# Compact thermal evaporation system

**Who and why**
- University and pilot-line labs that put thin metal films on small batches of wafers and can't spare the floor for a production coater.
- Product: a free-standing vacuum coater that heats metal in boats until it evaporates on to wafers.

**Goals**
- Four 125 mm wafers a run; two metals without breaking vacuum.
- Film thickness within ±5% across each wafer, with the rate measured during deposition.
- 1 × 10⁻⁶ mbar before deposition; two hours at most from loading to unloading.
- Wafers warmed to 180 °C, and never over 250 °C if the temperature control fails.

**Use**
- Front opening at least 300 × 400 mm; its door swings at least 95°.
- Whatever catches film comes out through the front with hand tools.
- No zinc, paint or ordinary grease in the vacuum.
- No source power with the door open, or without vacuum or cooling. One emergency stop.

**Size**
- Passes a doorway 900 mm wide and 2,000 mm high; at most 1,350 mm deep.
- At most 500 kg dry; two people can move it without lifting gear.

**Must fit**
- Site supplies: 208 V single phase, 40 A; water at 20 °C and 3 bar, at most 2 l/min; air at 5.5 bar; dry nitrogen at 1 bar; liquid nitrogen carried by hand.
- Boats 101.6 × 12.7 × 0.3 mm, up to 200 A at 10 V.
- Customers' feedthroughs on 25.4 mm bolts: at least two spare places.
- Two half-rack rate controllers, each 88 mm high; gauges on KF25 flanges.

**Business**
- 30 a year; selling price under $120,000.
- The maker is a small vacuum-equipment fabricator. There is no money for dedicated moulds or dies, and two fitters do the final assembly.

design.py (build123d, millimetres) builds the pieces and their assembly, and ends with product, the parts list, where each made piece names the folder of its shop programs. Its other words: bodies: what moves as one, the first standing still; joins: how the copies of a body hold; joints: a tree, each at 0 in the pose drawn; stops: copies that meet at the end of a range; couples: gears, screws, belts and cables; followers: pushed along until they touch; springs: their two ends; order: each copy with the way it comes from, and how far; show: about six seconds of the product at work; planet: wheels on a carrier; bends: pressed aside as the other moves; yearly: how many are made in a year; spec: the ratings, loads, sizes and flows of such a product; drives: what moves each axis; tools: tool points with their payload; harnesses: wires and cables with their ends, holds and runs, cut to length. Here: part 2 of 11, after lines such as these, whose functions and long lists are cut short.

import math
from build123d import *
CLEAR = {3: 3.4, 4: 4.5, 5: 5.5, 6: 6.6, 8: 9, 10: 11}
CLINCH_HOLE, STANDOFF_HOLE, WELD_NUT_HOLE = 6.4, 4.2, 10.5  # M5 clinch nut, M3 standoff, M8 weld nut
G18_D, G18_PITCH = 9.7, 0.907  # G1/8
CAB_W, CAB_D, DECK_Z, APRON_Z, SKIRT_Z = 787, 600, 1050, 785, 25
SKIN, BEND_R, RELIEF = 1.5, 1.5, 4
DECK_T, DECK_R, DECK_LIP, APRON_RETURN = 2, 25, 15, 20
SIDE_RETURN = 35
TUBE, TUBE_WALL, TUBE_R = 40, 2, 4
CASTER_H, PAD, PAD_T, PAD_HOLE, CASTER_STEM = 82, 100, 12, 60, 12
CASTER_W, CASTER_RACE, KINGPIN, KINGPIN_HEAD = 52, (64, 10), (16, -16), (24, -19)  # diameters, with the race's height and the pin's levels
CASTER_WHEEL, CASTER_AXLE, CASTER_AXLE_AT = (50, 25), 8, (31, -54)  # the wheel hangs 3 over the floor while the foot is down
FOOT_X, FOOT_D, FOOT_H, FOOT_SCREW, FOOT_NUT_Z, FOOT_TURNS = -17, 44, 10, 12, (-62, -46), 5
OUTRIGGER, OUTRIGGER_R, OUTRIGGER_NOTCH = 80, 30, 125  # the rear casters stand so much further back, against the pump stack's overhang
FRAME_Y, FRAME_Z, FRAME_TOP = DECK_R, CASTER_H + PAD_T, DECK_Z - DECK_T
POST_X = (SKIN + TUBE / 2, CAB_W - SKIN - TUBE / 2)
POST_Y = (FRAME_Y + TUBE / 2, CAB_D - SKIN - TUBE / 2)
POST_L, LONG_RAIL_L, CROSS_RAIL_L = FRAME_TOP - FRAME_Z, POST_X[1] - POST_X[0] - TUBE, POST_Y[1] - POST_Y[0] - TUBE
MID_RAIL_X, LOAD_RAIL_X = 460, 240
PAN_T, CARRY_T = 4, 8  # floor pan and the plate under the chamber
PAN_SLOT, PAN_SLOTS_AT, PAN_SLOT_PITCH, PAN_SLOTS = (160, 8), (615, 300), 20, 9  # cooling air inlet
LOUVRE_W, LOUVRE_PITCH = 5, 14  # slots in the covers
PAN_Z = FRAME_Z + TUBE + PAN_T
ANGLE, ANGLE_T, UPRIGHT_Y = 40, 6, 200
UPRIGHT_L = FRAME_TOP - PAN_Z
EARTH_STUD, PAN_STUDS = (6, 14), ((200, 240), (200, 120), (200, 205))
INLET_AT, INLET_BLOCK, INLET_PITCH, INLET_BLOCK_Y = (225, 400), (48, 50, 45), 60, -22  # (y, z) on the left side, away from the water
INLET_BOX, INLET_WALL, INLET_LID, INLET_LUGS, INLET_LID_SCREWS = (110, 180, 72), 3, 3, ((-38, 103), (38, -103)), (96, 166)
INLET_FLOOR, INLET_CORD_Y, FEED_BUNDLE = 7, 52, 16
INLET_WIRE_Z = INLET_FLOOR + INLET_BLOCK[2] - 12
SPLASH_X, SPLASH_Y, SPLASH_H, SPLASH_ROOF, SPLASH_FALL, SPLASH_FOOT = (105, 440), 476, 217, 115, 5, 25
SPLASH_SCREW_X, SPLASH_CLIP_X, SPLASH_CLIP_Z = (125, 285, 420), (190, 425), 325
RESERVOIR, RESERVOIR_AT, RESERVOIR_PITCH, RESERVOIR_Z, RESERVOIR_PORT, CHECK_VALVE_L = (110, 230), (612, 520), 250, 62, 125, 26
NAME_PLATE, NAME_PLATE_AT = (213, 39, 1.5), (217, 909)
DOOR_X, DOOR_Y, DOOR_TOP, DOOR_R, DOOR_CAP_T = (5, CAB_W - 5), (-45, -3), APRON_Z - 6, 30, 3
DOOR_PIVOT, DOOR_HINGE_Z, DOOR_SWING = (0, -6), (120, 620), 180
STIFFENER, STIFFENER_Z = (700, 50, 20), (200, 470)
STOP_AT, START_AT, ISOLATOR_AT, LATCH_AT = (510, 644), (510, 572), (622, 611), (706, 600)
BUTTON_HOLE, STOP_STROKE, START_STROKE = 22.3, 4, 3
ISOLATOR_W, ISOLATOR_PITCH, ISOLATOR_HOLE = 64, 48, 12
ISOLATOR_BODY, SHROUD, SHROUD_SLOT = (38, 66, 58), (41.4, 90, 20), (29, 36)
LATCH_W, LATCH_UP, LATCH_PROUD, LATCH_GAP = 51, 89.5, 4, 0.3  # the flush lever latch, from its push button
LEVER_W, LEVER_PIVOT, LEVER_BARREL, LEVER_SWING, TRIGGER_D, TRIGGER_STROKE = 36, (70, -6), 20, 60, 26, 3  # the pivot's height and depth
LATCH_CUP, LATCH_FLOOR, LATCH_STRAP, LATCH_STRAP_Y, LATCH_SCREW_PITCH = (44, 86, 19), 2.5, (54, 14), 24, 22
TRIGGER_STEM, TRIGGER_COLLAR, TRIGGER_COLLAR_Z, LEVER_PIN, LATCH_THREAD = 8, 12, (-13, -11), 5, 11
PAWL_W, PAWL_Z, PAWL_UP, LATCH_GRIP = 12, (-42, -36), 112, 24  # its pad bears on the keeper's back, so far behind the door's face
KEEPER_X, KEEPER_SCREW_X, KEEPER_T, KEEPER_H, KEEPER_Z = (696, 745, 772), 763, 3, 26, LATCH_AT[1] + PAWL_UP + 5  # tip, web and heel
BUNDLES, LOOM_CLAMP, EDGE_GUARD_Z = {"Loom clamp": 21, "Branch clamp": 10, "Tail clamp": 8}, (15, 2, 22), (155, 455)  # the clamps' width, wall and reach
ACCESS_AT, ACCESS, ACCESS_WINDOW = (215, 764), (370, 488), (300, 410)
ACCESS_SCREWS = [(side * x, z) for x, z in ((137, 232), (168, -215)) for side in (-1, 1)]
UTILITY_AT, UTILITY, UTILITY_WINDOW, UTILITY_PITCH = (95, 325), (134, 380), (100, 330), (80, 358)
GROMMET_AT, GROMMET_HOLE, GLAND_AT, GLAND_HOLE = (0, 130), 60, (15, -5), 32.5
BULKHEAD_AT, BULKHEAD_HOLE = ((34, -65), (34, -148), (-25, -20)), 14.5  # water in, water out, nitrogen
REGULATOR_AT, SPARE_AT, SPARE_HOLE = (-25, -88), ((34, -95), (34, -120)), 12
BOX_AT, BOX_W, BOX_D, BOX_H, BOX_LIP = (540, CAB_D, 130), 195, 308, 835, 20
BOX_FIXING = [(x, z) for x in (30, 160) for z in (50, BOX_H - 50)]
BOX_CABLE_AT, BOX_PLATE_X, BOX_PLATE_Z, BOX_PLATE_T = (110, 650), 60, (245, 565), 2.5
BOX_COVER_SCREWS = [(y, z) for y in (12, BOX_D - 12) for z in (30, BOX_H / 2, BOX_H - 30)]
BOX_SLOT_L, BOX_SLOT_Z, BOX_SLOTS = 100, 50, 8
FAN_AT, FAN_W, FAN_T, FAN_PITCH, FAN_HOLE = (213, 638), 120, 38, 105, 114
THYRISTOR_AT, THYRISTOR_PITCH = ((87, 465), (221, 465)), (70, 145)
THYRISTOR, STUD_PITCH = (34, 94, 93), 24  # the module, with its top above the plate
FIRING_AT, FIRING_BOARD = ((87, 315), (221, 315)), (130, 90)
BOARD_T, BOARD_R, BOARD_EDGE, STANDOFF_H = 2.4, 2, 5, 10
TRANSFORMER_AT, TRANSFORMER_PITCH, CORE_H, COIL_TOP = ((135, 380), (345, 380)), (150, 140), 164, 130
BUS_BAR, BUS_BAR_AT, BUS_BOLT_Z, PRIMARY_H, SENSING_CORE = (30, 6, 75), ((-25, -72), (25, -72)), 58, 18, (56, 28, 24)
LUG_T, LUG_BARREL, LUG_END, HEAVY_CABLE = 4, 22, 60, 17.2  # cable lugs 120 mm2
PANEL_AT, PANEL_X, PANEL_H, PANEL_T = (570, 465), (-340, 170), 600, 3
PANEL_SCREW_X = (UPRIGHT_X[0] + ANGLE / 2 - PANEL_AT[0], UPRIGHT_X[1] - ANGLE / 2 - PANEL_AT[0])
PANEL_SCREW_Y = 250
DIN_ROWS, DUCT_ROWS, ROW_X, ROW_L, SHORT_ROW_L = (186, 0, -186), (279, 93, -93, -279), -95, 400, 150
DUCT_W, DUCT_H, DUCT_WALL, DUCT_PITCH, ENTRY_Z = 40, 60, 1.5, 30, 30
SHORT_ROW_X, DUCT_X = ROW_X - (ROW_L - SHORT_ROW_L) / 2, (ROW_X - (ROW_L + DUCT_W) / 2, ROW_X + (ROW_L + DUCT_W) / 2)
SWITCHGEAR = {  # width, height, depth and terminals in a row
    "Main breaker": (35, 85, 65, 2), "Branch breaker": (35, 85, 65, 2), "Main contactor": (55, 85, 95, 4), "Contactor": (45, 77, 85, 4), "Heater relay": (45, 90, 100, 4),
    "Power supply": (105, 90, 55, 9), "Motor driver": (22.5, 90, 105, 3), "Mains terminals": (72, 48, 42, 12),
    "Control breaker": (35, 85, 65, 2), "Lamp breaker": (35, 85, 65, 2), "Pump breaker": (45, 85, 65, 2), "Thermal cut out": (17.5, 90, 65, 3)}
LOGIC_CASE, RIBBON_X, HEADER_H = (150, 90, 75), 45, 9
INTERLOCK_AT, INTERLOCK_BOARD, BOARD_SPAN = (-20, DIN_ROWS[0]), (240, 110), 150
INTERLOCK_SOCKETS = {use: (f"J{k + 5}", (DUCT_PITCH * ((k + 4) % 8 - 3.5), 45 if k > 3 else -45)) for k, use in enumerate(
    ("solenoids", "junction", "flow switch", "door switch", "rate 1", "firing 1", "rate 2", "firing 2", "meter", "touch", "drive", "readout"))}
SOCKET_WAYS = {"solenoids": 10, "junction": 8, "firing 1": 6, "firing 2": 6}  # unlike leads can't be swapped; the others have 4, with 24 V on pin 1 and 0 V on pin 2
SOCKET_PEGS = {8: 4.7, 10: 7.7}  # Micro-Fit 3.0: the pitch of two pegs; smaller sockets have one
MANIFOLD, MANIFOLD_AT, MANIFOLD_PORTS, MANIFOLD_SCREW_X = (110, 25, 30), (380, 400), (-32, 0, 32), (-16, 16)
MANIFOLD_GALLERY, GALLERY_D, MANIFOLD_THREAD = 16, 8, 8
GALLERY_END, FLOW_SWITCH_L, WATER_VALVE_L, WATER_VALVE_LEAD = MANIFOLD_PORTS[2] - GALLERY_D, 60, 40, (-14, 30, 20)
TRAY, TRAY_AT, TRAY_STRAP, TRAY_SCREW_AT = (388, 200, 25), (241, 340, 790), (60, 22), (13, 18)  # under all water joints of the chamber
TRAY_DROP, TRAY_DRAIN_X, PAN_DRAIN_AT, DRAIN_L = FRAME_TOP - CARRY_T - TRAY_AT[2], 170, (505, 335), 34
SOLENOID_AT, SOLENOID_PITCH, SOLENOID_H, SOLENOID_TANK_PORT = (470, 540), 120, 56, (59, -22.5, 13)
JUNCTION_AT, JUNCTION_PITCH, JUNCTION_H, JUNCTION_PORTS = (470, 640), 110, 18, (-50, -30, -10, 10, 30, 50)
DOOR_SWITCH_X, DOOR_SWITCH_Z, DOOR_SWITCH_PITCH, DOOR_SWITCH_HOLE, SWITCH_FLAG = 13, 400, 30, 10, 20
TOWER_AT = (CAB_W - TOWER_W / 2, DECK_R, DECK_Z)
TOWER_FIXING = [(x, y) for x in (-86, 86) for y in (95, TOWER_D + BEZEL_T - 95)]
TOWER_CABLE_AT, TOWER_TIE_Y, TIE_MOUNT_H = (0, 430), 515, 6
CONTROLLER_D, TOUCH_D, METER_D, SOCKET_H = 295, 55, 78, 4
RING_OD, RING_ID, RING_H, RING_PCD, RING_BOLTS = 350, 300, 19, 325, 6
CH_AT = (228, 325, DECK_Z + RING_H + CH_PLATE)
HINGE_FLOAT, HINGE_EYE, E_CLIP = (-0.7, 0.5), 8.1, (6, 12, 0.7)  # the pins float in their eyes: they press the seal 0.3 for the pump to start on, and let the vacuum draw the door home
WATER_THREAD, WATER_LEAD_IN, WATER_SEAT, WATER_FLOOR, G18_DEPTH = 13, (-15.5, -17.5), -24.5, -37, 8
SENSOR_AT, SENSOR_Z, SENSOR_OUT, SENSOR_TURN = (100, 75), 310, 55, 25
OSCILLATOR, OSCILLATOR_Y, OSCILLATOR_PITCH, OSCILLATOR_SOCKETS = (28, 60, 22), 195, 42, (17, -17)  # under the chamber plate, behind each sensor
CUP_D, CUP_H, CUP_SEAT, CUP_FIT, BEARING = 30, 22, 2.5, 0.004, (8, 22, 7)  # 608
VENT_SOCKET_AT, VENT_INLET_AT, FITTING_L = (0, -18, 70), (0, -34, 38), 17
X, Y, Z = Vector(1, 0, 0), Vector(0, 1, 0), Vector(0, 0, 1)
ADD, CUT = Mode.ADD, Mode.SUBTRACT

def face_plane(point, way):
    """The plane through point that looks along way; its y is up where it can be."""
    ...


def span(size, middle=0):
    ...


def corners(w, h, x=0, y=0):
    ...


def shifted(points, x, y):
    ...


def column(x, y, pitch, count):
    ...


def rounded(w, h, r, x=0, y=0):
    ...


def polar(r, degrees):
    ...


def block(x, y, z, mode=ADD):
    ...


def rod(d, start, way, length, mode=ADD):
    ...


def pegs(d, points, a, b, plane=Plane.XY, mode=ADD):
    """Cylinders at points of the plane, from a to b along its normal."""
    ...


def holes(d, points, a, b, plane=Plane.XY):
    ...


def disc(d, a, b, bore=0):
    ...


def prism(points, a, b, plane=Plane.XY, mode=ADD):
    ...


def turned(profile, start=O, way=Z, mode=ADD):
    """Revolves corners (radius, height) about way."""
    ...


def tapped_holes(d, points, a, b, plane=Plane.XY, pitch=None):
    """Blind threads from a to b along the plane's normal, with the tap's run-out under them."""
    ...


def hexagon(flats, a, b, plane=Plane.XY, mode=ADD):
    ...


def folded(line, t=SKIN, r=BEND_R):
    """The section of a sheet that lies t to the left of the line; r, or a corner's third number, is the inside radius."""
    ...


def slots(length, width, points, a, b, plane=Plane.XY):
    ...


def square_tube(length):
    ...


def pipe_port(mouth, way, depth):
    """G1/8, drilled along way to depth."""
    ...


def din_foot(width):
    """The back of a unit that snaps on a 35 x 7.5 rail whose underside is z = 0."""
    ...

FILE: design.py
def mains_inlet(start, way):
    prism(rounded(30, 22, 3), -1, SOCKET_H, face_plane(start, way))


def hose_port(mouth, way):
    """A push-in port for 6 mm hose that looks along way."""
    turned([(0, -19), (5.5, -19), (5.5, 0), (3, 0), (3, -10), (0, -10)], mouth, way)


def fixing_holes(length, middle=0):
    return [(x, 0) for x in span(length - 80, middle)]


def board_holes(size, x=0, y=0):
    w, h = (side - 2 * BOARD_EDGE for side in size)
    return corners(w, h, x, y) + [(x, v) for v in span(h, y) if w > BOARD_SPAN]


# ======== Standard parts ========
def shank(d, length):
    return [(0, -length), (d * 0.39, -length), (d / 2, d * 0.11 - length), (d / 2, 0)]


def make_cap_screw(d, length):
    head, key = {3: (5.5, 2.5), 4: (7, 3), 5: (8.5, 4), 6: (10, 5), 8: (13, 6)}[d]
    with BuildPart() as p:
        turned(shank(d, length) + [(head / 2, 0), (head / 2, 0.9 * d), (0.45 * head, d), (0, d)])
        hexagon(key, 0.45 * d, d, mode=CUT)
    return p.part


def make_button_screw(d, length):
    head, high, key = {3: (5.7, 1.65, 2), 4: (7.6, 2.2, 2.5), 5: (9.5, 2.75, 3), 6: (10.5, 3.3, 4)}[d]
    with BuildPart() as p:
        turned(shank(d, length) + [(head / 2, 0), (head / 2, 0.2 * high), (0.42 * head, 0.62 * high), (0.25 * head, high), (0, high)])
        hexagon(key, 0.4 * high, high, mode=CUT)
    return p.part


def make_vented_screw(screw, d, length):
    """Drilled along its axis, so that no air stays under it in a blind hole."""
    with BuildPart() as p:
        add(screw(d, length))
        holes(d / 4, [(0, 0)], -length, d)
    return p.part


def make_rack_screw():
    with BuildPart() as p:
        turned(shank(5, 10) + [(4.75, 0), (4.75, 1.7), (4, 3), (2.85, 3.7), (0, 3.7)])
        block(span(4.8), span(1), (1.5, 3.7), CUT)
        block(span(1), span(4.8), (1.5, 3.7), CUT)
    return p.part


def make_sunk_screw(d, length):
    with BuildPart() as p:
        turned(shank(d, length)[:3] + [(d / 2, -0.62 * d), (1.12 * d, 0), (0, 0)])
        hexagon(0.625 * d, -0.45 * d, 0, mode=CUT)
    return p.part


def make_hex_bolt(d, length):
    flats, high = {8: (13, 5.3), 10: (16, 6.4)}[d]
    with BuildPart() as p:
        turned(shank(d, length) + [(0, 0)])
        hexagon(flats, 0, high)
    return p.part


def make_set_screw():
    with BuildPart() as p:
        turned(shank(4, 5) + [(0, 0)])
        hexagon(2, -2, 0, mode=CUT)
    return p.part


def make_nut(d, flats, high):
    with BuildPart() as p:
        hexagon(flats, 0, high)
        edge = 0.06 * flats
        turned([(d / 2, 0), (0.49 * flats, 0), (0.59 * flats, edge), (0.59 * flats, high - edge), (0.49 * flats, high), (d / 2, high)], mode=Mode.INTERSECT)
    return p.part


def make_ring(bore, d, high):
    """Washers, spacers and sleeves."""
    with BuildPart() as p:
        disc(d, 0, high, bore)
    return p.part


def make_dowel(d, length):
    with BuildPart() as p:
        turned([(0, 0), (0.4 * d, 0), (d / 2, d / 10), (d / 2, length - d / 10), (0.4 * d, length), (0, length)])
    return p.part


def make_e_clip():
    with BuildPart() as p:
        groove, outside, thick = E_CLIP
        disc(outside, 0, thick, groove)
        block((0, outside), span(0.88 * groove), (0, thick), CUT)
    return p.part


def make_weld_nut():
    """Its collar centres it in the sheet's hole."""
    with BuildPart() as p:
        hexagon(14, 0, 6.5)
        disc(WELD_NUT_HOLE - 0.1, -0.9, 0)
        holes(8, [(0, 0)], -0.9, 6.5)
    return p.part


def make_clinch_nut():
    with BuildPart() as p:
        turned([(2.5, -0.9), (CLINCH_HOLE / 2, -0.9), (CLINCH_HOLE / 2, 0), (4.35, 0), (4.35, 2), (2.5, 2)])
    return p.part


def make_o_ring(bore, cord):
    with BuildPart() as p:
        Torus((bore + cord) / 2, cord / 2)
    return p.part


def make_bearing_outer():
    with BuildPart() as p:
        outer, high = BEARING[1] / 2, BEARING[2]
        turned([(6.3, 0.3), (9.6, 0.3), (9.6, 0), (outer, 0), (outer, high), (9.6, high), (9.6, high - 0.3), (6.3, high - 0.3)])
    return p.part


def make_tie_mount():
    """The cable lies along y."""
    with BuildPart() as p:
        prism(rounded(28, 28, 3), 0, 1.5)
        block(span(10), span(12), (1.5, TIE_MOUNT_H))
        block(span(10), span(6), (1.5, 4), CUT)
    return p.part


def make_loom_clamp(bundle):
    """Rubber-lined P-clip on a weld stud; the bundle lies along y."""
    with BuildPart() as p:
        (wide, wall, reach), r = LOOM_CLAMP, bundle / 2
        pegs(2 * (r + wall), [(0, r + wall)], *span(wide), Plane.XZ)
        block((0, reach + wide / 2), span(wide), (1, 1 + wall))
        holes(bundle, [(0, r + wall)], *span(wide), Plane.XZ)
        holes(CLEAR[6], [(reach, 0)], 0, 1 + wall)
    return p.part


def make_edge_guard():
    """Grips the sheet's edge, which is x = 0, where the open door draws its loom round it."""
    with BuildPart() as p:
        prism([(-8, -2.2), (3, -2.2, 2), (3, 2.2, 2), (-8, 2.2)], *EDGE_GUARD_Z)
        block((-8, 0), span(SKIN), EDGE_GUARD_Z, CUT)
    return p.part


def make_grommet():
    """Snap bushing for sheet up to 2 thick."""
    with BuildPart() as p:
        r = GROMMET_HOLE / 2
        turned([(r - 2, -8), (r - 0.8, -8), (r + 0.5, -2), (r, -2), (r, 0), (r + 4, 0), (r + 4, 3, 1.5), (r - 2, 3, 1.5)])
    return p.part


# ======== Cabinet frame and skin ========
UPRIGHT_HOLES = [(ANGLE / 2, end * y) for end in (-1, 1) for y in span(2 * PANEL_SCREW_Y, PANEL_AT[1] - PAN_Z - UPRIGHT_L / 2)]
TRANSFORMER_BOLTS = [c for at in TRANSFORMER_AT for c in corners(*TRANSFORMER_PITCH, *at)]
SPLASH_SCREWS = [(x, SPLASH_Y + 15) for x in SPLASH_SCREW_X]
RESERVOIR_SCREWS = [(x, RESERVOIR_AT[1]) for x in span(RESERVOIR_PITCH, RESERVOIR_AT[0])]
TRAY_SCREWS = corners(TRAY[0] + 2 * (SKIN - TRAY_SCREW_AT[0]), 2 * TRAY_SCREW_AT[1], TRAY_AT[0] - CH_AT[0], TRAY_AT[1] - CH_AT[1])
OSCILLATOR_SCREWS = [(x, OSCILLATOR_Y) for side in (-1, 1) for x in span(OSCILLATOR_PITCH, side * SENSOR_AT[0])]


def make_post():
    with BuildPart() as p:
        square_tube(POST_L)
    return p.part


def make_long_rail():
    with BuildPart() as p:
        square_tube(LONG_RAIL_L)
    return p.part


def make_cross_rail():
    with BuildPart() as p:
        square_tube(CROSS_RAIL_L)
    return p.part


def make_upright():
    """Carries the control plate; its holes are alike from both ends, so that it serves left and right."""
    with BuildPart() as p:
        prism([(0, 0), (ANGLE, 0), (ANGLE, ANGLE_T), (ANGLE_T, ANGLE_T), (ANGLE_T, ANGLE), (0, ANGLE)], *span(UPRIGHT_L))
        holes(6, UPRIGHT_HOLES, -ANGLE_T, 0, Plane.XZ)
    return p.part


def make_caster_pad():
    with BuildPart() as p:
        prism(rounded(PAD, PAD, TUBE_R, PAD / 2, PAD / 2), 0, PAD_T)
        holes(CASTER_STEM, [(PAD_HOLE, PAD_HOLE)], 0, PAD_T)
    return p.part


def make_outrigger():
    """A rear caster's pad, about the stem."""
    with BuildPart() as p:
        nose, root = PAD - PAD_HOLE, PAD_HOLE - PAD - OUTRIGGER
        prism([(-PAD_HOLE, root, TUBE_R), (PAD_HOLE, root, TUBE_R), (PAD_HOLE, nose, OUTRIGGER_R), (-PAD_HOLE, nose, OUTRIGGER_R)], 0, PAD_T)
        holes(CASTER_STEM, [(0, 0)], 0, PAD_T)
    return p.part


def make_floor_pan():
    with BuildPart() as p:
        block(POST_X, POST_Y, (0, PAN_T))
        for x in POST_X:
            for y in POST_Y:
                prism(rounded(TUBE + 10, TUBE + 10, TUBE_R, x, y), 0, PAN_T, mode=CUT)
        holes(WELD_NUT_HOLE, TRANSFORMER_BOLTS, 0, PAN_T)
        holes(5, SPLASH_SCREWS + RESERVOIR_SCREWS, 0, PAN_T)
        holes(BULKHEAD_HOLE, [PAN_DRAIN_AT], 0, PAN_T)
        slots(*PAN_SLOT, column(*PAN_SLOTS_AT, PAN_SLOT_PITCH, PAN_SLOTS), 0, PAN_T)
    return p.part


def make_chamber_plate():
    """About the chamber's axis."""
    with BuildPart() as p:
        block((POST_X[0] + TUBE / 2 - CH_AT[0], MID_RAIL_X - TUBE / 2 - CH_AT[0]), span(CROSS_RAIL_L, sum(POST_Y) / 2 - CH_AT[1]), (0, CARRY_T))
        holes(RING_ID, [(0, 0)], 0, CARRY_T)
        holes(CLEAR[8], RING_BOLTS_AT, 0, CARRY_T)
        holes(5, TRAY_SCREWS, 0, CARRY_T)
        holes(4, OSCILLATOR_SCREWS, 0, CARRY_T)
    return p.part


def make_left_side():
    with BuildPart() as p:
        neck = APRON_Z - RELIEF
        prism(folded([(0, CAB_D), (0, 0), (SIDE_RETURN, 0)]), SKIRT_Z, neck)
        prism([(RELIEF, neck), (CAB_D, neck), (CAB_D, DECK_Z), (0, DECK_Z, DECK_R), (0, APRON_Z), (RELIEF, APRON_Z)], 0, SKIN, Plane.YZ)
    return p.part


def make_right_side():
    with BuildPart() as p:
        add(make_left_side())
        mirror(about=Plane.YZ, mode=Mode.REPLACE)
        holes(DOOR_SWITCH_HOLE, [(-DOOR_SWITCH_X, DOOR_SWITCH_Z)], -SKIN, 0, Plane.XZ)
        holes(CLEAR[4], [(-DOOR_SWITCH_X, z) for z in span(DOOR_SWITCH_PITCH, DOOR_SWITCH_Z)], -SKIN, 0, Plane.XZ)
        holes(CLEAR[5], shifted(KEEPER_SCREWS, -CAB_W, 0), -SKIN, 0, Plane.XZ)
    return p.part


def make_deck():
    """Deck and apron in one sheet with a round nose; the lower lip shuts the gap above the door."""
    with BuildPart() as p:
        back = CAB_D + DECK_T
        line = [(back, DECK_Z - DECK_LIP), (back, DECK_Z), (0, DECK_Z, DECK_R - DECK_T), (0, APRON_Z), (APRON_RETURN, APRON_Z), (APRON_RETURN, APRON_Z - DECK_LIP)]
        prism(folded(line, DECK_T, DECK_T), SKIN, CAB_W - SKIN, Plane.YZ)
        chamber, tower = Plane((*CH_AT[:2], DECK_Z)), Plane(TOWER_AT)
        holes(RING_ID, [(0, 0)], -DECK_T, 0, chamber)
        holes(CLEAR[8], RING_BOLTS_AT, -DECK_T, 0, chamber)
        holes(CLINCH_HOLE, TOWER_FIXING, -DECK_T, 0, tower)
        holes(GROMMET_HOLE, [TOWER_CABLE_AT], -DECK_T, 0, tower)
    return p.part


def make_rear_panel():
    """Flat; x and y are the cabinet's x and z, and z = 0 is the outer face."""
    with BuildPart() as p:
        block((SKIN, CAB_W - SKIN), (SKIRT_Z, FRAME_TOP - TUBE_R), (0, SKIN))
        prism(rounded(*ACCESS_WINDOW, 10, *ACCESS_AT), 0, SKIN, mode=CUT)
        prism(rounded(*UTILITY_WINDOW, 6, *UTILITY_AT), 0, SKIN, mode=CUT)
        for x in (0, CAB_W):
            prism(rounded(2 * OUTRIGGER_NOTCH, 2 * (FRAME_Z + RELIEF), RELIEF, x), 0, SKIN, mode=CUT)
        holes(CLINCH_HOLE, shifted(ACCESS_SCREWS, *ACCESS_AT) + corners(*UTILITY_PITCH, *UTILITY_AT), 0, SKIN)
        box = Plane((BOX_AT[0], BOX_AT[2], 0))
        holes(CLINCH_HOLE, BOX_FIXING, 0, SKIN, box)
        holes(GROMMET_HOLE + 6, [BOX_CABLE_AT], 0, SKIN, box)
        holes(CLEAR[5], [(MANIFOLD_AT[0] + x, MANIFOLD_AT[1]) for x in MANIFOLD_SCREW_X], 0, SKIN)
        holes(CLEAR[5], [(x, at[1]) for at, pitch in ((SOLENOID_AT, SOLENOID_PITCH), (JUNCTION_AT, JUNCTION_PITCH)) for x in span(pitch, at[0])], 0, SKIN)
    return p.part


def make_access_panel():
    with BuildPart() as p:
        prism(rounded(*ACCESS, 3), 0, SKIN)
        holes(CLEAR[5], ACCESS_SCREWS, 0, SKIN)
    return p.part


def make_utility_plate():
    with BuildPart() as p:
        prism(rounded(*UTILITY, 3), 0, DECK_T)
        holes(CLEAR[5], corners(*UTILITY_PITCH), 0, DECK_T)
        holes(GROMMET_HOLE, [GROMMET_AT], 0, DECK_T)
        holes(GLAND_HOLE, [GLAND_AT], 0, DECK_T)
        holes(BULKHEAD_HOLE, [*BULKHEAD_AT, REGULATOR_AT], 0, DECK_T)
        holes(SPARE_HOLE, SPARE_AT, 0, DECK_T)
    return p.part


def make_name_plate():
    with BuildPart() as p:
        prism(rounded(*NAME_PLATE[:2], 4), 0, NAME_PLATE[2])
    return p.part


def kingpin(play=0):
    (pin, neck), (head, foot), top = KINGPIN, KINGPIN_HEAD, -CASTER_RACE[1]
    return [(0, top), (pin / 2 + play, top), (pin / 2 + play, neck + play), (head / 2 + play, neck + play), (head / 2 + play, foot - play), (0, foot - play)]


def make_caster_stem():
    """Stem, upper race and kingpin of a levelling caster; the stem's shoulder is z = 0."""
    with BuildPart() as p:
        disc(CASTER_STEM, 0, PAD_T + 2)
        disc(CASTER_RACE[0], -CASTER_RACE[1], 0)
        turned(kingpin())
    return p.part


def make_caster():
    """The body that swivels; it carries the wheel and the nut of the foot."""
    with BuildPart() as p:
        top = -CASTER_RACE[1]
        prism([(-38, top), (36, top), (50, -40, 10), (50, -68, 8), (-38, -68, 6)], *span(CASTER_W), Plane.XZ)
        turned(kingpin(0.05), mode=CUT)
        block((2, 60), span(CASTER_WHEEL[1] + 1), (-70, -28), CUT)
        pegs(CASTER_AXLE, [CASTER_AXLE_AT], *span(CASTER_W), Plane.XZ)
        block(span(30, FOOT_X), span(CASTER_W), (FOOT_NUT_Z[1], -24), CUT)
        block(span(FOOT_D + 2, FOOT_X), span(CASTER_W), (-70, FOOT_NUT_Z[0]), CUT)
        holes(FOOT_SCREW, [(FOOT_X, 0)], *FOOT_NUT_Z)
    return p.part


def make_caster_wheel():
    """About its axle."""
    with BuildPart() as p:
        bore, rim, side = CASTER_AXLE / 2 + 0.05, CASTER_WHEEL[0] / 2, CASTER_WHEEL[1] / 2
        turned([(bore, -side), (rim, -side, 3), (rim, side, 3), (bore, side)])
    return p.part


def make_caster_foot():
    """Pad, spindle and thumb wheel, about the spindle."""
    with BuildPart() as p:
        pad, wheel = FOOT_H - CASTER_H, FOOT_NUT_Z[1] + 2
        turned([(0, -CASTER_H), (FOOT_D / 2, -CASTER_H), (FOOT_D / 2 - 2, pad), (0, pad)])
        disc(FOOT_SCREW, pad, wheel)
        disc(28, wheel, wheel + 8)
    return p.part


# ======== Cabinet door ========
LATCH_SCREWS = [(x, LATCH_STRAP_Y) for x in span(LATCH_SCREW_PITCH)]
KEEPER_SCREWS = [(KEEPER_SCREW_X, z) for z in span(KEEPER_H / 2, KEEPER_Z)]


def latch_outline(width, up, r):
    """Round about the push button, square at the top."""
    half = width / 2
    return [(-half, up, r), (-half, -half, half), (half, -half, half), (half, up, r)]


def make_door_skin():
    with BuildPart() as p:
        front, back = DOOR_Y
        prism(folded([(back, DOOR_TOP), (front, DOOR_TOP, DOOR_R - SKIN), (front, SKIRT_Z), (back, SKIRT_Z)]), DOOR_X[0] + DOOR_CAP_T, DOOR_X[1] - DOOR_CAP_T, Plane.YZ)
        face = Plane.XZ.offset(-front)
        holes(BUTTON_HOLE, [STOP_AT, START_AT], -SKIN, 0, face)
        holes(ISOLATOR_HOLE, [ISOLATOR_AT], -SKIN, 0, face)
        holes(CLEAR[4], corners(ISOLATOR_PITCH, ISOLATOR_PITCH, *ISOLATOR_AT), -SKIN, 0, face)
        cut_out = latch_outline(LATCH_CUP[0] + 2 * LATCH_GAP, LATCH_CUP[1] + LATCH_GAP, 2)
        prism([(LATCH_AT[0] + x, LATCH_AT[1] + z, r) for x, z, r in cut_out], -SKIN, 0, face, CUT)
    return p.part


def make_door_cap():
    """Flat; x and y are the cabinet's y and z."""
    with BuildPart() as p:
        front, back = DOOR_Y
        prism([(back, DOOR_TOP), (front, DOOR_TOP, DOOR_R), (front, SKIRT_Z, BEND_R + SKIN), (back, SKIRT_Z)], 0, DOOR_CAP_T)
    return p.part


def make_switch_flag():
    """Faces the door switch when the door is shut."""
    with BuildPart() as p:
        block(span(SWITCH_FLAG), span(SWITCH_FLAG), (0, DOOR_CAP_T))
    return p.part


def make_door_stiffener():
    with BuildPart() as p:
        length, wide, high = STIFFENER
        prism(folded([(-wide / 2, high), (-wide / 2, 0), (wide / 2, 0), (wide / 2, high)]), *span(length), Plane.YZ)
    return p.part


def make_fixed_leaf():
    """Weld-on lift-off hinge, about its pin."""
    with BuildPart() as p:
        turned([(0, 0), (4.5, 0), (4.5, 30), (3, 30), (3, 54), (2, 55), (0, 55)])
        prism([(-2, 0), (2, 0), (2, 4), (25, 4), (25, -DOOR_PIVOT[1]), (-2, -DOOR_PIVOT[1])], 0, 29.5)
    return p.part


def make_door_leaf():
    with BuildPart() as p:
        disc(9, 30, 60)
        block((3, DOOR_X[0] - DOOR_PIVOT[0]), (-28, 0), (30.5, 60))
        holes(6.1, [(0, 0)], 30, 56)
    return p.part


def make_button_barrel(bezel_h):
    """22 mm operator; the panel's face is z = 0."""
    with BuildPart() as p:
        turned([(5.05, -20), (11, -20), (11, 0), (14.5, 0), (14.5, bezel_h, 1), (11.2, bezel_h), (11.2, 1), (5.05, 1)])
    return p.part


def make_stop_switch():
    with BuildPart() as p:
        add(make_button_barrel(14))
        holes(14.2, [(0, 0)], -8 - STOP_STROKE, -5)
    return p.part


def make_stop_button():
    with BuildPart() as p:
        turned([(0, -14), (5, -14), (5, -8), (7, -8), (7, -5), (5, -5), (5, 8), (11, 8), (11, 22), (20, 26), (20, 37, 4), (8, 40), (0, 40)])
    return p.part


def make_stop_guard():
    with BuildPart() as p:
        turned([(BUTTON_HOLE / 2, 0), (40, 0), (38.5, 44, 1), (30, 44, 1), (29, 2), (BUTTON_HOLE / 2, 2)])
    return p.part


def make_start_switch():
    with BuildPart() as p:
        add(make_button_barrel(9))
        holes(14.2, [(0, 0)], -8 - START_STROKE, -5)
    return p.part


def make_start_button():
    with BuildPart() as p:
        turned([(0, -14), (5, -14), (5, -8), (7, -8), (7, -5), (5, -5), (5, 5), (11, 5), (11, 12, 1.5), (0, 12)])
    return p.part


def make_contact_block(terminals):
    """Its collar screws on the operator behind the panel, whose back is z = 0."""
    with BuildPart() as p:
        prism(rounded(30, 40, 3), -20, 0)
        block(span(30), span(44), (-46, -20))
        holes(22, [(0, 0)], -20, 0)
        holes(6, [(-8, y) for y in terminals.values()], -46, -42)
    return p.part


def make_isolator_plate():
    with BuildPart() as p:
        prism(rounded(ISOLATOR_W, ISOLATOR_W, 3), 0, 9)
        prism(rounded(ISOLATOR_W - 5, ISOLATOR_W - 5, 2), 8, 9, mode=CUT)
        holes(8.1, [(0, 0)], 0, 9)
        holes(4, corners(ISOLATOR_PITCH, ISOLATOR_PITCH), 0, 7)
    return p.part


def make_isolator_legend():
    with BuildPart() as p:
        prism(rounded(ISOLATOR_W - 5, ISOLATOR_W - 5, 2), 8, 9)
        holes(10, [(0, 0)], 8, 9)
    return p.part


def make_isolator_knob():
    with BuildPart() as p:
        turned([(0, -20), (4, -20), (4, -1.2), (5.5, -1.2), (5.5, 0), (4, 0), (4, 9.1), (25, 9.1), (24, 19, 2), (0, 19)])
        prism(rounded(50, 14, 5), 18, 35)
    return p.part


def make_isolator_body():
    """Behind the door, whose back is z = 0."""
    with BuildPart() as p:
        prism(rounded(58, 58, 3), -3, 0)
        w, h, deep = ISOLATOR_BODY
        block(span(w), span(h), (-deep, -3))
        holes(8.1, [(0, 0)], -20, 0)
        holes(CLEAR[4], corners(ISOLATOR_PITCH, ISOLATOR_PITCH), -3, 0)
        holes(7, corners(18, 50), -deep, 6 - deep)
        holes(4, [(0, 0)], -deep, 6 - deep)
    return p.part


def make_isolator_shroud():
    """Covers the terminals, of which the upper two stay live with the isolator off."""
    with BuildPart() as p:
        (w, h, rim), back = SHROUD, -ISOLATOR_BODY[2]
        prism(rounded(w, h, 2), back - SKIN, -rim)
        block(span(w - 2 * SKIN), span(h - 2 * SKIN), (back, -rim), CUT)
        block(span(SHROUD_SLOT[0]), span(h), (-SHROUD_SLOT[1], -rim), CUT)
        holes(CLEAR[4], [(0, 0)], back - SKIN, back)
    return p.part

def make_latch_housing():
    """Rim and cup of the flush lever latch; the door's face is z = 0."""
    with BuildPart() as p:
        (wide, up, deep), (pivot, _), (end, collar) = LATCH_CUP, LEVER_PIVOT, TRIGGER_COLLAR_Z
        prism(latch_outline(LATCH_W, LATCH_UP, 3), 0, LATCH_PROUD)
        fillet(p.edges().group_by(Axis.Z)[-1], 2.5)
        prism(latch_outline(wide, up, 2), -deep, 0)
        prism(latch_outline(LEVER_W + 2 * LATCH_GAP, pivot + LEVER_BARREL / 2 + LATCH_GAP, 0), LATCH_FLOOR - deep, LATCH_PROUD, mode=CUT)
        block(span(wide), span(LATCH_STRAP[1], LATCH_STRAP_Y), (-deep, 0))  # the ledge on which the lever lies
        holes(4, LATCH_SCREWS, -deep, LATCH_THREAD - deep)
        block(span(PAWL_W + 2 * LATCH_GAP), (33, pivot + PAWL_W / 2 + 1), (-deep, 0), CUT)
        pegs(LEVER_PIN, [LEVER_PIVOT], *span(wide), Plane.YZ)
        disc(18, -deep, -6)  # guides the push button
        holes(TRIGGER_STEM + 0.1, [(0, 0)], collar, 0)
        holes(TRIGGER_COLLAR + 0.2, [(0, 0)], end - TRIGGER_STROKE, collar)
    return p.part


def make_latch_lever():
    """Lies flush in its housing. Lifted, it swings its pawl back and down, clear of the keeper."""
    with BuildPart() as p:
        (pivot, sunk), (back, front) = LEVER_PIVOT, PAWL_Z
        (low, high), tip = span(PAWL_W, pivot), PAWL_UP + PAWL_W / 2
        prism(latch_outline(LEVER_W, pivot, 0), 0, LATCH_PROUD)
        holes(TRIGGER_D + 4 * LATCH_GAP, [(0, 0)], 0, LATCH_PROUD)
        pegs(LEVER_BARREL, [LEVER_PIVOT], *span(LEVER_W), Plane.YZ)
        prism([(low, sunk), (low, back, 6), (tip, back, 2), (tip, front), (high, front, 4), (high, sunk)], *span(PAWL_W), Plane.YZ)
        holes(LEVER_PIN + 0.1, [LEVER_PIVOT], *span(LEVER_W), Plane.YZ)
        pegs(6, [(0, PAWL_UP)], back - 6, -LATCH_GRIP)  # the screw that sets the grip, with its lock nut and pad
        hexagon(10, front, front + 3, Plane((0, PAWL_UP, 0)))
        pegs(PAWL_W, [(0, PAWL_UP)], -LATCH_GRIP - 4, -LATCH_GRIP)
    return p.part


def make_latch_button():
    """Pressed, it lets the lever spring up."""
    with BuildPart() as p:
        turned([(0, -2), (TRIGGER_D / 2, -2), (TRIGGER_D / 2, LATCH_PROUD, 0.5), (0, LATCH_PROUD)])
        disc(TRIGGER_STEM, TRIGGER_COLLAR_Z[1], 0)
        disc(TRIGGER_COLLAR, *TRIGGER_COLLAR_Z)
    return p.part


def make_latch_strap():
    """Behind the cup; its legs clamp the door's skin against the rim."""
    with BuildPart() as p:
        (left, right), back = span(LATCH_STRAP[0]), -LATCH_CUP[2] - SKIN
        prism(folded([(left, -SKIN), (left, back), (right, back), (right, -SKIN)]), *span(LATCH_STRAP[1], -LATCH_STRAP_Y), Plane.XZ)
        holes(CLEAR[4], LATCH_SCREWS, back, back + SKIN)
    return p.part


def make_latch_keeper():
    """Screwed behind the right side's return; it reaches forward into the door's pan."""
    with BuildPart() as p:
        (tip, web, heel), front = KEEPER_X, DOOR_Y[0] + LATCH_GRIP - KEEPER_T
        prism(folded([(tip, front), (web, front), (web, SKIN), (heel, SKIN)], KEEPER_T, KEEPER_T), *span(KEEPER_H, KEEPER_Z))
        holes(5, KEEPER_SCREWS, -SKIN - KEEPER_T, -SKIN, Plane.XZ)
    return p.part


def make_door_switch():
    """Behind the side's return, whose back is z = 0; it senses the flag on the door."""
    with BuildPart() as p:
        block(span(18), span(42), (-14, 0))
        disc(8, 0, 3.5)
        holes(4, [(0, y) for y in span(DOOR_SWITCH_PITCH)], -8, 0)
    return p.part


def make_bumper():
    with BuildPart() as p:
        turned([(0, -3), (4.2, -3), (5, 0), (0, 0)])
    return p.part


# ======== Power box (from its lower front left corner) ========
THYRISTOR_SCREWS = [c for at in THYRISTOR_AT for c in corners(*THYRISTOR_PITCH, *at)]


def make_power_box():
    with BuildPart() as p:
        side = BOX_W - SKIN
        prism(folded([(side, BOX_D - BOX_LIP), (side, BOX_D), (0, BOX_D), (0, 0), (side, 0), (side, BOX_LIP)]), SKIN, BOX_H - SKIN)
        holes(FAN_HOLE, [FAN_AT], 0, SKIN, Plane.YZ)
        holes(CLEAR[4], corners(FAN_PITCH, FAN_PITCH, *FAN_AT), 0, SKIN, Plane.YZ)
        holes(CLINCH_HOLE, BOX_COVER_SCREWS, side - SKIN, side, Plane.YZ)
        holes(CLEAR[5], BOX_FIXING, -SKIN, 0, Plane.XZ)
        holes(GROMMET_HOLE, [BOX_CABLE_AT], -SKIN, 0, Plane.XZ)
    return p.part


def make_box_end():
    with BuildPart() as p:
        prism(rounded(BOX_W - SKIN, BOX_D, BEND_R + SKIN, (BOX_W - SKIN) / 2, BOX_D / 2), 0, SKIN)
    return p.part


def make_box_plate():
    """Flat; x and y are the box's y and z."""
    with BuildPart() as p:
        block((SKIN, BOX_D - SKIN), BOX_PLATE_Z, (0, BOX_PLATE_T))
        holes(CLINCH_HOLE, THYRISTOR_SCREWS, 0, BOX_PLATE_T)
        holes(STANDOFF_HOLE, [c for at in FIRING_AT for c in board_holes(FIRING_BOARD, *at)], 0, BOX_PLATE_T)
    return p.part


def make_box_cover():
    with BuildPart() as p:
        prism(rounded(BOX_D - 4, BOX_H - 2, 3, BOX_D / 2, BOX_H / 2), 0, SKIN)
        holes(CLEAR[5], BOX_COVER_SCREWS, 0, SKIN)
        slots(BOX_SLOT_L, LOUVRE_W, [at for y, _ in FIRING_AT for at in column(y, BOX_SLOT_Z, LOUVRE_PITCH, BOX_SLOTS)], 0, SKIN)
    return p.part


def make_fan_frame():
    """The wall's inner face is z = 0."""
    with BuildPart() as p:
        prism(rounded(FAN_W, FAN_W, 6), -FAN_T, 0)
        holes(FAN_HOLE, [(0, 0)], -FAN_T, 0)
        block(span(FAN_HOLE + 2), span(6), (-4, 0))
        block(span(6), span(FAN_HOLE + 2), (-4, 0))
        turned([(0, 0), (24, 0), (24, -4), (4, -4), (4, -26), (6, -26), (6, -28), (0, -28)])
        holes(4, corners(FAN_PITCH, FAN_PITCH), -FAN_T, 0)
    return p.part


def make_fan_impeller():
    with BuildPart() as p:
        disc(48, -34, -4.1)
        with Locations(*[Rot(Z=360 * k / 7) * Pos(37, 0, -20) * Rot(X=40) for k in range(7)]):
            Box(34, 30, 1.5)
        turned([(0, -4), (4.05, -4), (4.05, -25.9), (6.1, -25.9), (6.1, -28.1), (0, -28.1)], mode=CUT)
    return p.part


def make_fan_guard():
    with BuildPart() as p:
        for d in range(34, FAN_HOLE + 1, 16):
            disc(d + 2, 1.5, 3.3, d - 2)
        disc(22, 1.5, 3.3)
        with Locations(Pos(Z=0.8) * Rot(Z=45), Pos(Z=0.8) * Rot(Z=-45)):
            Box(FAN_PITCH * math.sqrt(2), 2, 1.6)
        pegs(9, corners(FAN_PITCH, FAN_PITCH), 0, 1.6)
        holes(CLEAR[4], corners(FAN_PITCH, FAN_PITCH), 0, 2)
    return p.part


def make_thyristor_unit():
    with BuildPart() as p:
        block(span(90), span(160), (0, 3))
        for k in range(10):
            block(span(2, -44 + 88 * k / 9), span(130), (3, 55))
        block(span(90), span(130), (55, 63))
        block(span(THYRISTOR[0]), span(THYRISTOR[1]), (63, THYRISTOR[2]))
        pegs(5, [(0, y) for y in span(STUD_PITCH)], THYRISTOR[2], THYRISTOR[2] + 2)
        pegs(9, [(0, y) for y in span(STUD_PITCH)], THYRISTOR[2] + 2, THYRISTOR[2] + 5)
        holes(CLEAR[5], corners(*THYRISTOR_PITCH), 0, 3)
    return p.part


def make_firing_board():
    with BuildPart() as p:
        prism(rounded(*FIRING_BOARD, BOARD_R), 0, BOARD_T)
        holes(3.2, board_holes(FIRING_BOARD), 0, BOARD_T)
    return p.part


# ======== Switchgear and services ========
RAIL_SCREWS = [(x, y) for y, middle, length in zip(DIN_ROWS, (SHORT_ROW_X, ROW_X, ROW_X), (SHORT_ROW_L, ROW_L, ROW_L)) for x, _ in fixing_holes(length, middle)]
DUCT_SCREWS = [(x, y) for y in DUCT_ROWS for x, _ in fixing_holes(ROW_L, ROW_X)] + [(x, y) for x in DUCT_X for y, _ in fixing_holes(PANEL_H)]


def make_control_plate():
    with BuildPart() as p:
        prism(rounded(PANEL_X[1] - PANEL_X[0], PANEL_H, 5, sum(PANEL_X) / 2), -PANEL_T, 0)
        holes(CLEAR[6], [(x, s * PANEL_SCREW_Y) for x in PANEL_SCREW_X for s in (-1, 1)], -PANEL_T, 0)
        holes(4, RAIL_SCREWS + DUCT_SCREWS, -PANEL_T, 0)
        holes(STANDOFF_HOLE, board_holes(INTERLOCK_BOARD, *INTERLOCK_AT), -PANEL_T, 0)
    return p.part


def make_interlock_board():
    with BuildPart() as p:
        prism(rounded(*INTERLOCK_BOARD, BOARD_R), 0, BOARD_T)
        holes(3.2, board_holes(INTERLOCK_BOARD), 0, BOARD_T)
        for use, (_, (x, y)) in INTERLOCK_SOCKETS.items():  # the sockets' pegs
            pitch = SOCKET_PEGS.get(SOCKET_WAYS.get(use))
            holes(3, [(u, y + math.copysign(5.8, y)) for u in (span(pitch, x) if pitch else [x])], 0, BOARD_T)
    return p.part


def make_din_rail(length):
    with BuildPart() as p:
        half = [(13.5, 0), (13.5, 6.5), (17.5, 6.5), (17.5, 7.5), (12.5, 7.5), (12.5, 1)]
        prism(half + [(-y, z) for y, z in half[::-1]], *span(length), Plane.YZ)
        holes(CLEAR[4], fixing_holes(length), 0, 1)
    return p.part


def make_wire_duct(length, junctions=()):
    """The fingers end in beads, behind which the lid snaps; they are broken out at the junctions."""
    with BuildPart() as p:
        block(span(length), span(DUCT_W), (0, DUCT_H))
        block(span(length), span(DUCT_W - 2 * DUCT_WALL), (DUCT_WALL, DUCT_H - 2), CUT)
        block(span(length), span(DUCT_W - 2 * DUCT_WALL - 1), (DUCT_WALL, DUCT_H), CUT)
        with Locations((0, 0, DUCT_H / 2 + 6)), GridLocations(DUCT_PITCH, 1, length // DUCT_PITCH, 1):
            Box(22, DUCT_W, DUCT_H, mode=CUT)
        for x in junctions:
            block(span(30, x), span(DUCT_W), (6, DUCT_H), CUT)
        holes(CLEAR[4], fixing_holes(length), 0, DUCT_WALL)
    return p.part


def make_duct_lid(length):
    with BuildPart() as p:
        bead = DUCT_W / 2 - DUCT_WALL - 0.5
        half = [(DUCT_W / 2, DUCT_WALL), (DUCT_W / 2, 0), (bead, 0), (bead, -2), (bead + 0.45, -2), (bead - 0.4, -4), (bead - 1, -4), (bead - 1, 0)]
        prism(half + [(-y, z) for y, z in half[::-1]], *span(length), Plane.YZ)
    return p.part


def terminal_x(name, number):
    width, _, _, poles = SWITCHGEAR[name]
    return width * ((number - 0.5) / poles - 0.5)


def make_rail_unit(name, nose=45):
    """Switchgear for the rail: wires go in from above and below, and are clamped through the shoulders."""
    with BuildPart() as p:
        width, height, depth, poles = SWITCHGEAR[name]
        shoulder = 7.5 + 0.7 * depth
        block(span(width), span(height), (7.5, shoulder))
        block(span(width), span(nose), (shoulder, 7.5 + depth))
        din_foot(width)
        holes(min(6, width / poles - 2), [(terminal_x(name, k + 1), y) for k in range(poles) for y in span((height + nose) / 2)], shoulder - 5, shoulder)
    return p.part


def make_breaker(name="Main breaker", button=False):
    """The button tests a residual current trip, or sets a motor's current."""
    with BuildPart() as p:
        add(make_rail_unit(name))
        block(span(28), (0, 8), (72, 81))
        if button:
            pegs(9, [(0, -13)], 72, 75)
    return p.part


def make_logic_controller():
    """Supply, inputs and outputs come by one ribbon header."""
    with BuildPart() as p:
        width, height, depth = LOGIC_CASE
        front = 7.5 + depth
        prism(rounded(width, height, 3), 7.5, front)
        din_foot(width)
        block(span(46, RIBBON_X), span(9), (front, front + HEADER_H))
        block(span(60, -35), span(28), (front - 1, front), CUT)
    return p.part


def make_transformer_core():
    """EI 192 core, 100 deep, on angle feet."""
    with BuildPart() as p:
        block(span(192), span(100), (4, CORE_H))
        for side in (-1, 1):
            block((side * 32, side * 64), span(100), (36, 132), CUT)
            prism([(side * y, z) for y, z in ((50, 0), (82, 0), (82, 4), (54, 4), (54, 34), (50, 34))], *span(192), Plane.YZ)
            block(span(192), (side * 50, side * 54), (CORE_H - 30, CORE_H))
        pegs(13, corners(160, 130, 0, 84), *span(118), Plane.XZ)
        holes(CLEAR[8], corners(*TRANSFORMER_PITCH), 0, 4)
    return p.part


def make_transformer_coil():
    with BuildPart() as p:
        prism(rounded(124, 170, 28), 36, COIL_TOP)
        block(span(64), span(100), (36, COIL_TOP), CUT)
    return p.part


def make_transformer_lug():
    with BuildPart() as p:
        block(span(BUS_BAR[0]), span(BUS_BAR[1]), (0, BUS_BAR[2]))
        holes(CLEAR[10], [(0, BUS_BOLT_Z)], *span(BUS_BAR[1]), Plane.XZ)
    return p.part


def make_primary_block():
    with BuildPart() as p:
        block(span(36), span(24), (0, PRIMARY_H))
        holes(6, [(x, PRIMARY_H / 2) for x in (-10, 0, 10)], 8, 12, Plane.XZ)
    return p.part


def make_current_transformer():
    """Pushed on the bus bar."""
    with BuildPart() as p:
        prism(rounded(*SENSING_CORE[:2], 8), 0, SENSING_CORE[2])
        block(span(BUS_BAR[0] - 0.06), span(BUS_BAR[1] - 0.06), (0, SENSING_CORE[2]), CUT)
    return p.part


def make_cable_lug(angled):
    """About its bolt, with its palm on z = 0; the cable leaves along y, or if angled along z."""
    with BuildPart() as p:
        r, bore = LUG_BARREL / 2, HEAVY_CABLE / 2
        prism(rounded(28, 42, 6, 0, 8), 0, LUG_T)
        if angled:
            turned([(0, 0.5), (5, 0.5), (5, LUG_T), (r, 20), (r, LUG_END), (bore, LUG_END), (bore, LUG_END - 1), (0, LUG_END - 1)], (0, LUG_BARREL, 0))
        else:
            turned([(0, 18), (1.5, 18), (r, 30), (r, LUG_END), (bore, LUG_END), (bore, LUG_END - 1), (0, LUG_END - 1)], (0, 0, LUG_T / 2), Y)
        holes(10.5, [(0, 0)], 0, LUG_T)
    return p.part


def make_inlet_block():
    with BuildPart() as p:
        w, d, h = INLET_BLOCK
        block(span(w), span(d), (0, h))
        block(span(INLET_PITCH + 12), span(20), (0, 5))
        holes(CLEAR[4], [(x, 0) for x in span(INLET_PITCH)], 0, 5)
        for side in (-1, 1):
            holes(8, [(x, h - 12) for x in (-15, 0, 15)], side * d / 2, side * (d / 2 - 4), Plane.XZ)
    return p.part


def make_inlet_box():
    """Its back is z = 0. The site cord enters from the rear, and the feed leaves downward."""
    with BuildPart() as p:
        w, h, deep = INLET_BOX
        prism(rounded(w, h, 6), 0, deep)
        prism(rounded(w - 2 * INLET_WALL, h - 2 * INLET_WALL, 3), INLET_WALL, deep, mode=CUT)
        for x, y in corners(*INLET_LID_SCREWS):
            block(span(10, x), span(10, y), (INLET_WALL, deep))
        for x, y in INLET_LUGS:
            prism(rounded(20, 32, 4, x, y - math.copysign(4, y)), 0, 4)
        block(span(INLET_PITCH + 14), span(INLET_BLOCK[1], INLET_BLOCK_Y), (INLET_WALL, INLET_FLOOR))
        holes(CLEAR[6], INLET_LUGS, 0, 4)
        holes(14, INLET_LUGS, 0, 1)
        holes(4, corners(*INLET_LID_SCREWS), deep - 9, deep)
        holes(4, [(x, INLET_BLOCK_Y) for x in span(INLET_PITCH)], 1, INLET_FLOOR)
        rod(GLAND_HOLE, (0, INLET_CORD_Y, INLET_WIRE_Z), X, w, CUT)
        rod(GLAND_HOLE, (0, 0, INLET_WIRE_Z), -Y, h, CUT)
    return p.part


def make_inlet_lid():
    with BuildPart() as p:
        prism(rounded(*INLET_BOX[:2], 6), 0, INLET_LID)
        holes(CLEAR[4], corners(*INLET_LID_SCREWS), 0, INLET_LID)
    return p.part


def make_splash_screen():
    """Stands between the water fittings and the transformers; its roof sheds drips to the rear."""
    with BuildPart() as p:
        run, rise = polar(SPLASH_ROOF, SPLASH_FALL)
        prism(folded([(SPLASH_Y - run, SPLASH_H + rise), (SPLASH_Y, SPLASH_H), (SPLASH_Y, 0), (SPLASH_Y + SPLASH_FOOT, 0)]), *SPLASH_X, Plane.YZ)
        holes(CLEAR[5], SPLASH_SCREWS, 0, SKIN)
    return p.part


def make_air_reservoir():
    """Lies along x on a foot strip, with a G1/8 boss on top."""
    with BuildPart() as p:
        r, end = (size / 2 for size in RESERVOIR)
        block(span(RESERVOIR_PITCH + 20), span(30), (0, 3))
        for x in span(end):
            block(span(3, x), span(30), (3, 14))
        turned([(0, -end), (r, -end, 30), (r, end, 30), (0, end)], (0, 0, RESERVOIR_Z), X)
        disc(18, RESERVOIR_Z, RESERVOIR_PORT)
        turned([(0, SKIN - end), (r - SKIN, SKIN - end, 30 - SKIN), (r - SKIN, end - SKIN, 30 - SKIN), (0, end - SKIN)], (0, 0, RESERVOIR_Z), X, CUT)
        holes(G18_D, [(0, 0)], RESERVOIR_Z, RESERVOIR_PORT)
        holes(CLEAR[5], [(x, 0) for x in span(RESERVOIR_PITCH)], 0, 3)
    return p.part


def make_check_valve():
    """Its stem is pushed into a port for 6 mm hose, whose mouth is z = 0."""
    with BuildPart() as p:
        turned([(2, -14), (3, -14), (3, 0), (6.5, 0), (6.5, CHECK_VALVE_L - 4), (5.5, CHECK_VALVE_L - 4), (5.5, CHECK_VALVE_L), (3, CHECK_VALVE_L), (3, 12), (2, 12)])
    return p.part


def make_earth_stud():
    with BuildPart() as p:
        disc(13, 0, 1)
        disc(EARTH_STUD[0], 1, EARTH_STUD[1])
    return p.part


def make_water_manifold():
    """Its back is z = 0. Three separate ways lead from the G1/8 ports on top: to the left end, to the front and to the right end."""
    with BuildPart() as p:
        length, high, deep = MANIFOLD
        block(span(length), span(high), (0, deep))
        for side in (-1, 1):
            holes(GALLERY_D, [(0, MANIFOLD_GALLERY)], side * GALLERY_END, side * length / 2, Plane.YZ)
            tapped_holes(G18_D, [(0, MANIFOLD_GALLERY)], side * length / 2, side * (length / 2 - G18_DEPTH), Plane.YZ, G18_PITCH)
        for x in MANIFOLD_PORTS:
            pipe_port((x, high / 2, MANIFOLD_GALLERY), -Y, high / 2)
        tapped_holes(G18_D, [(MANIFOLD_PORTS[1], 0)], deep, deep - G18_DEPTH, pitch=G18_PITCH)
        holes(GALLERY_D, [(MANIFOLD_PORTS[1], 0)], MANIFOLD_GALLERY - GALLERY_D, deep)
        tapped_holes(5, [(x, 0) for x in MANIFOLD_SCREW_X], 0, MANIFOLD_THREAD)
    return p.part


def make_push_fitting():
    """G1/8 to 6 mm hose."""
    with BuildPart() as p:
        disc(G18_D, -6, 0)
        hexagon(13, 0, 6)
        turned([(0, 6), (6, 6), (6, 14), (4.5, 14), (4.5, 15.5), (5.5, 15.5), (5.5, FITTING_L), (0, FITTING_L)])
        turned([(0, -6), (2, -6), (2, 4), (3, 4), (3, FITTING_L), (0, FITTING_L)], mode=CUT)
    return p.part


def make_flow_switch():
    with BuildPart() as p:
        disc(G18_D, -7, 0)
        hexagon(22, 0, FLOW_SWITCH_L)
        rod(12, (0, 0, 30), Y, 22)
        turned([(0, -7), (3, -7), (3, 52), (G18_D / 2, 52), (G18_D / 2, FLOW_SWITCH_L), (0, FLOW_SWITCH_L)], mode=CUT)
    return p.part


def make_water_valve():
    """Open only while the machine is started; its coil stands toward y."""
    with BuildPart() as p:
        mouth, floor = WATER_VALVE_L, WATER_VALVE_L - G18_DEPTH
        disc(G18_D, -7, 0)
        block(span(20), span(20), (0, mouth))
        rod(14, (0, 10, mouth / 2), Y, 40)
        prism(rounded(28, 28, 4, 0, mouth / 2), -45, -15, Plane.XZ)
        turned([(0, -7), (3, -7), (3, floor), (G18_D / 2, floor), (G18_D / 2, mouth), (0, mouth)], mode=CUT)
    return p.part


def make_drip_tray():
    """Keeps leaks and condensate off the transformers."""
    with BuildPart() as p:
        length, wide, high = TRAY
        prism(folded([(-wide / 2, high), (-wide / 2, 0), (wide / 2, 0), (wide / 2, high)]), *span(length), Plane.YZ)
        holes(BULKHEAD_HOLE, [(TRAY_DRAIN_X, 0)], 0, SKIN)
    return p.part


def make_tray_end():
    """Shuts the tray, which lies toward x, and hangs it from the chamber plate."""
    with BuildPart() as p:
        (strap, ear), (_, wide, high) = TRAY_STRAP, TRAY
        prism(folded([(ear, TRAY_DROP), (0, TRAY_DROP), (0, high)]), *span(strap), Plane.XZ)
        block((0, SKIN), span(wide), (0, high))
        holes(CLEAR[5], [(TRAY_SCREW_AT[0], y) for y in span(2 * TRAY_SCREW_AT[1])], TRAY_DROP - SKIN, TRAY_DROP)
    return p.part
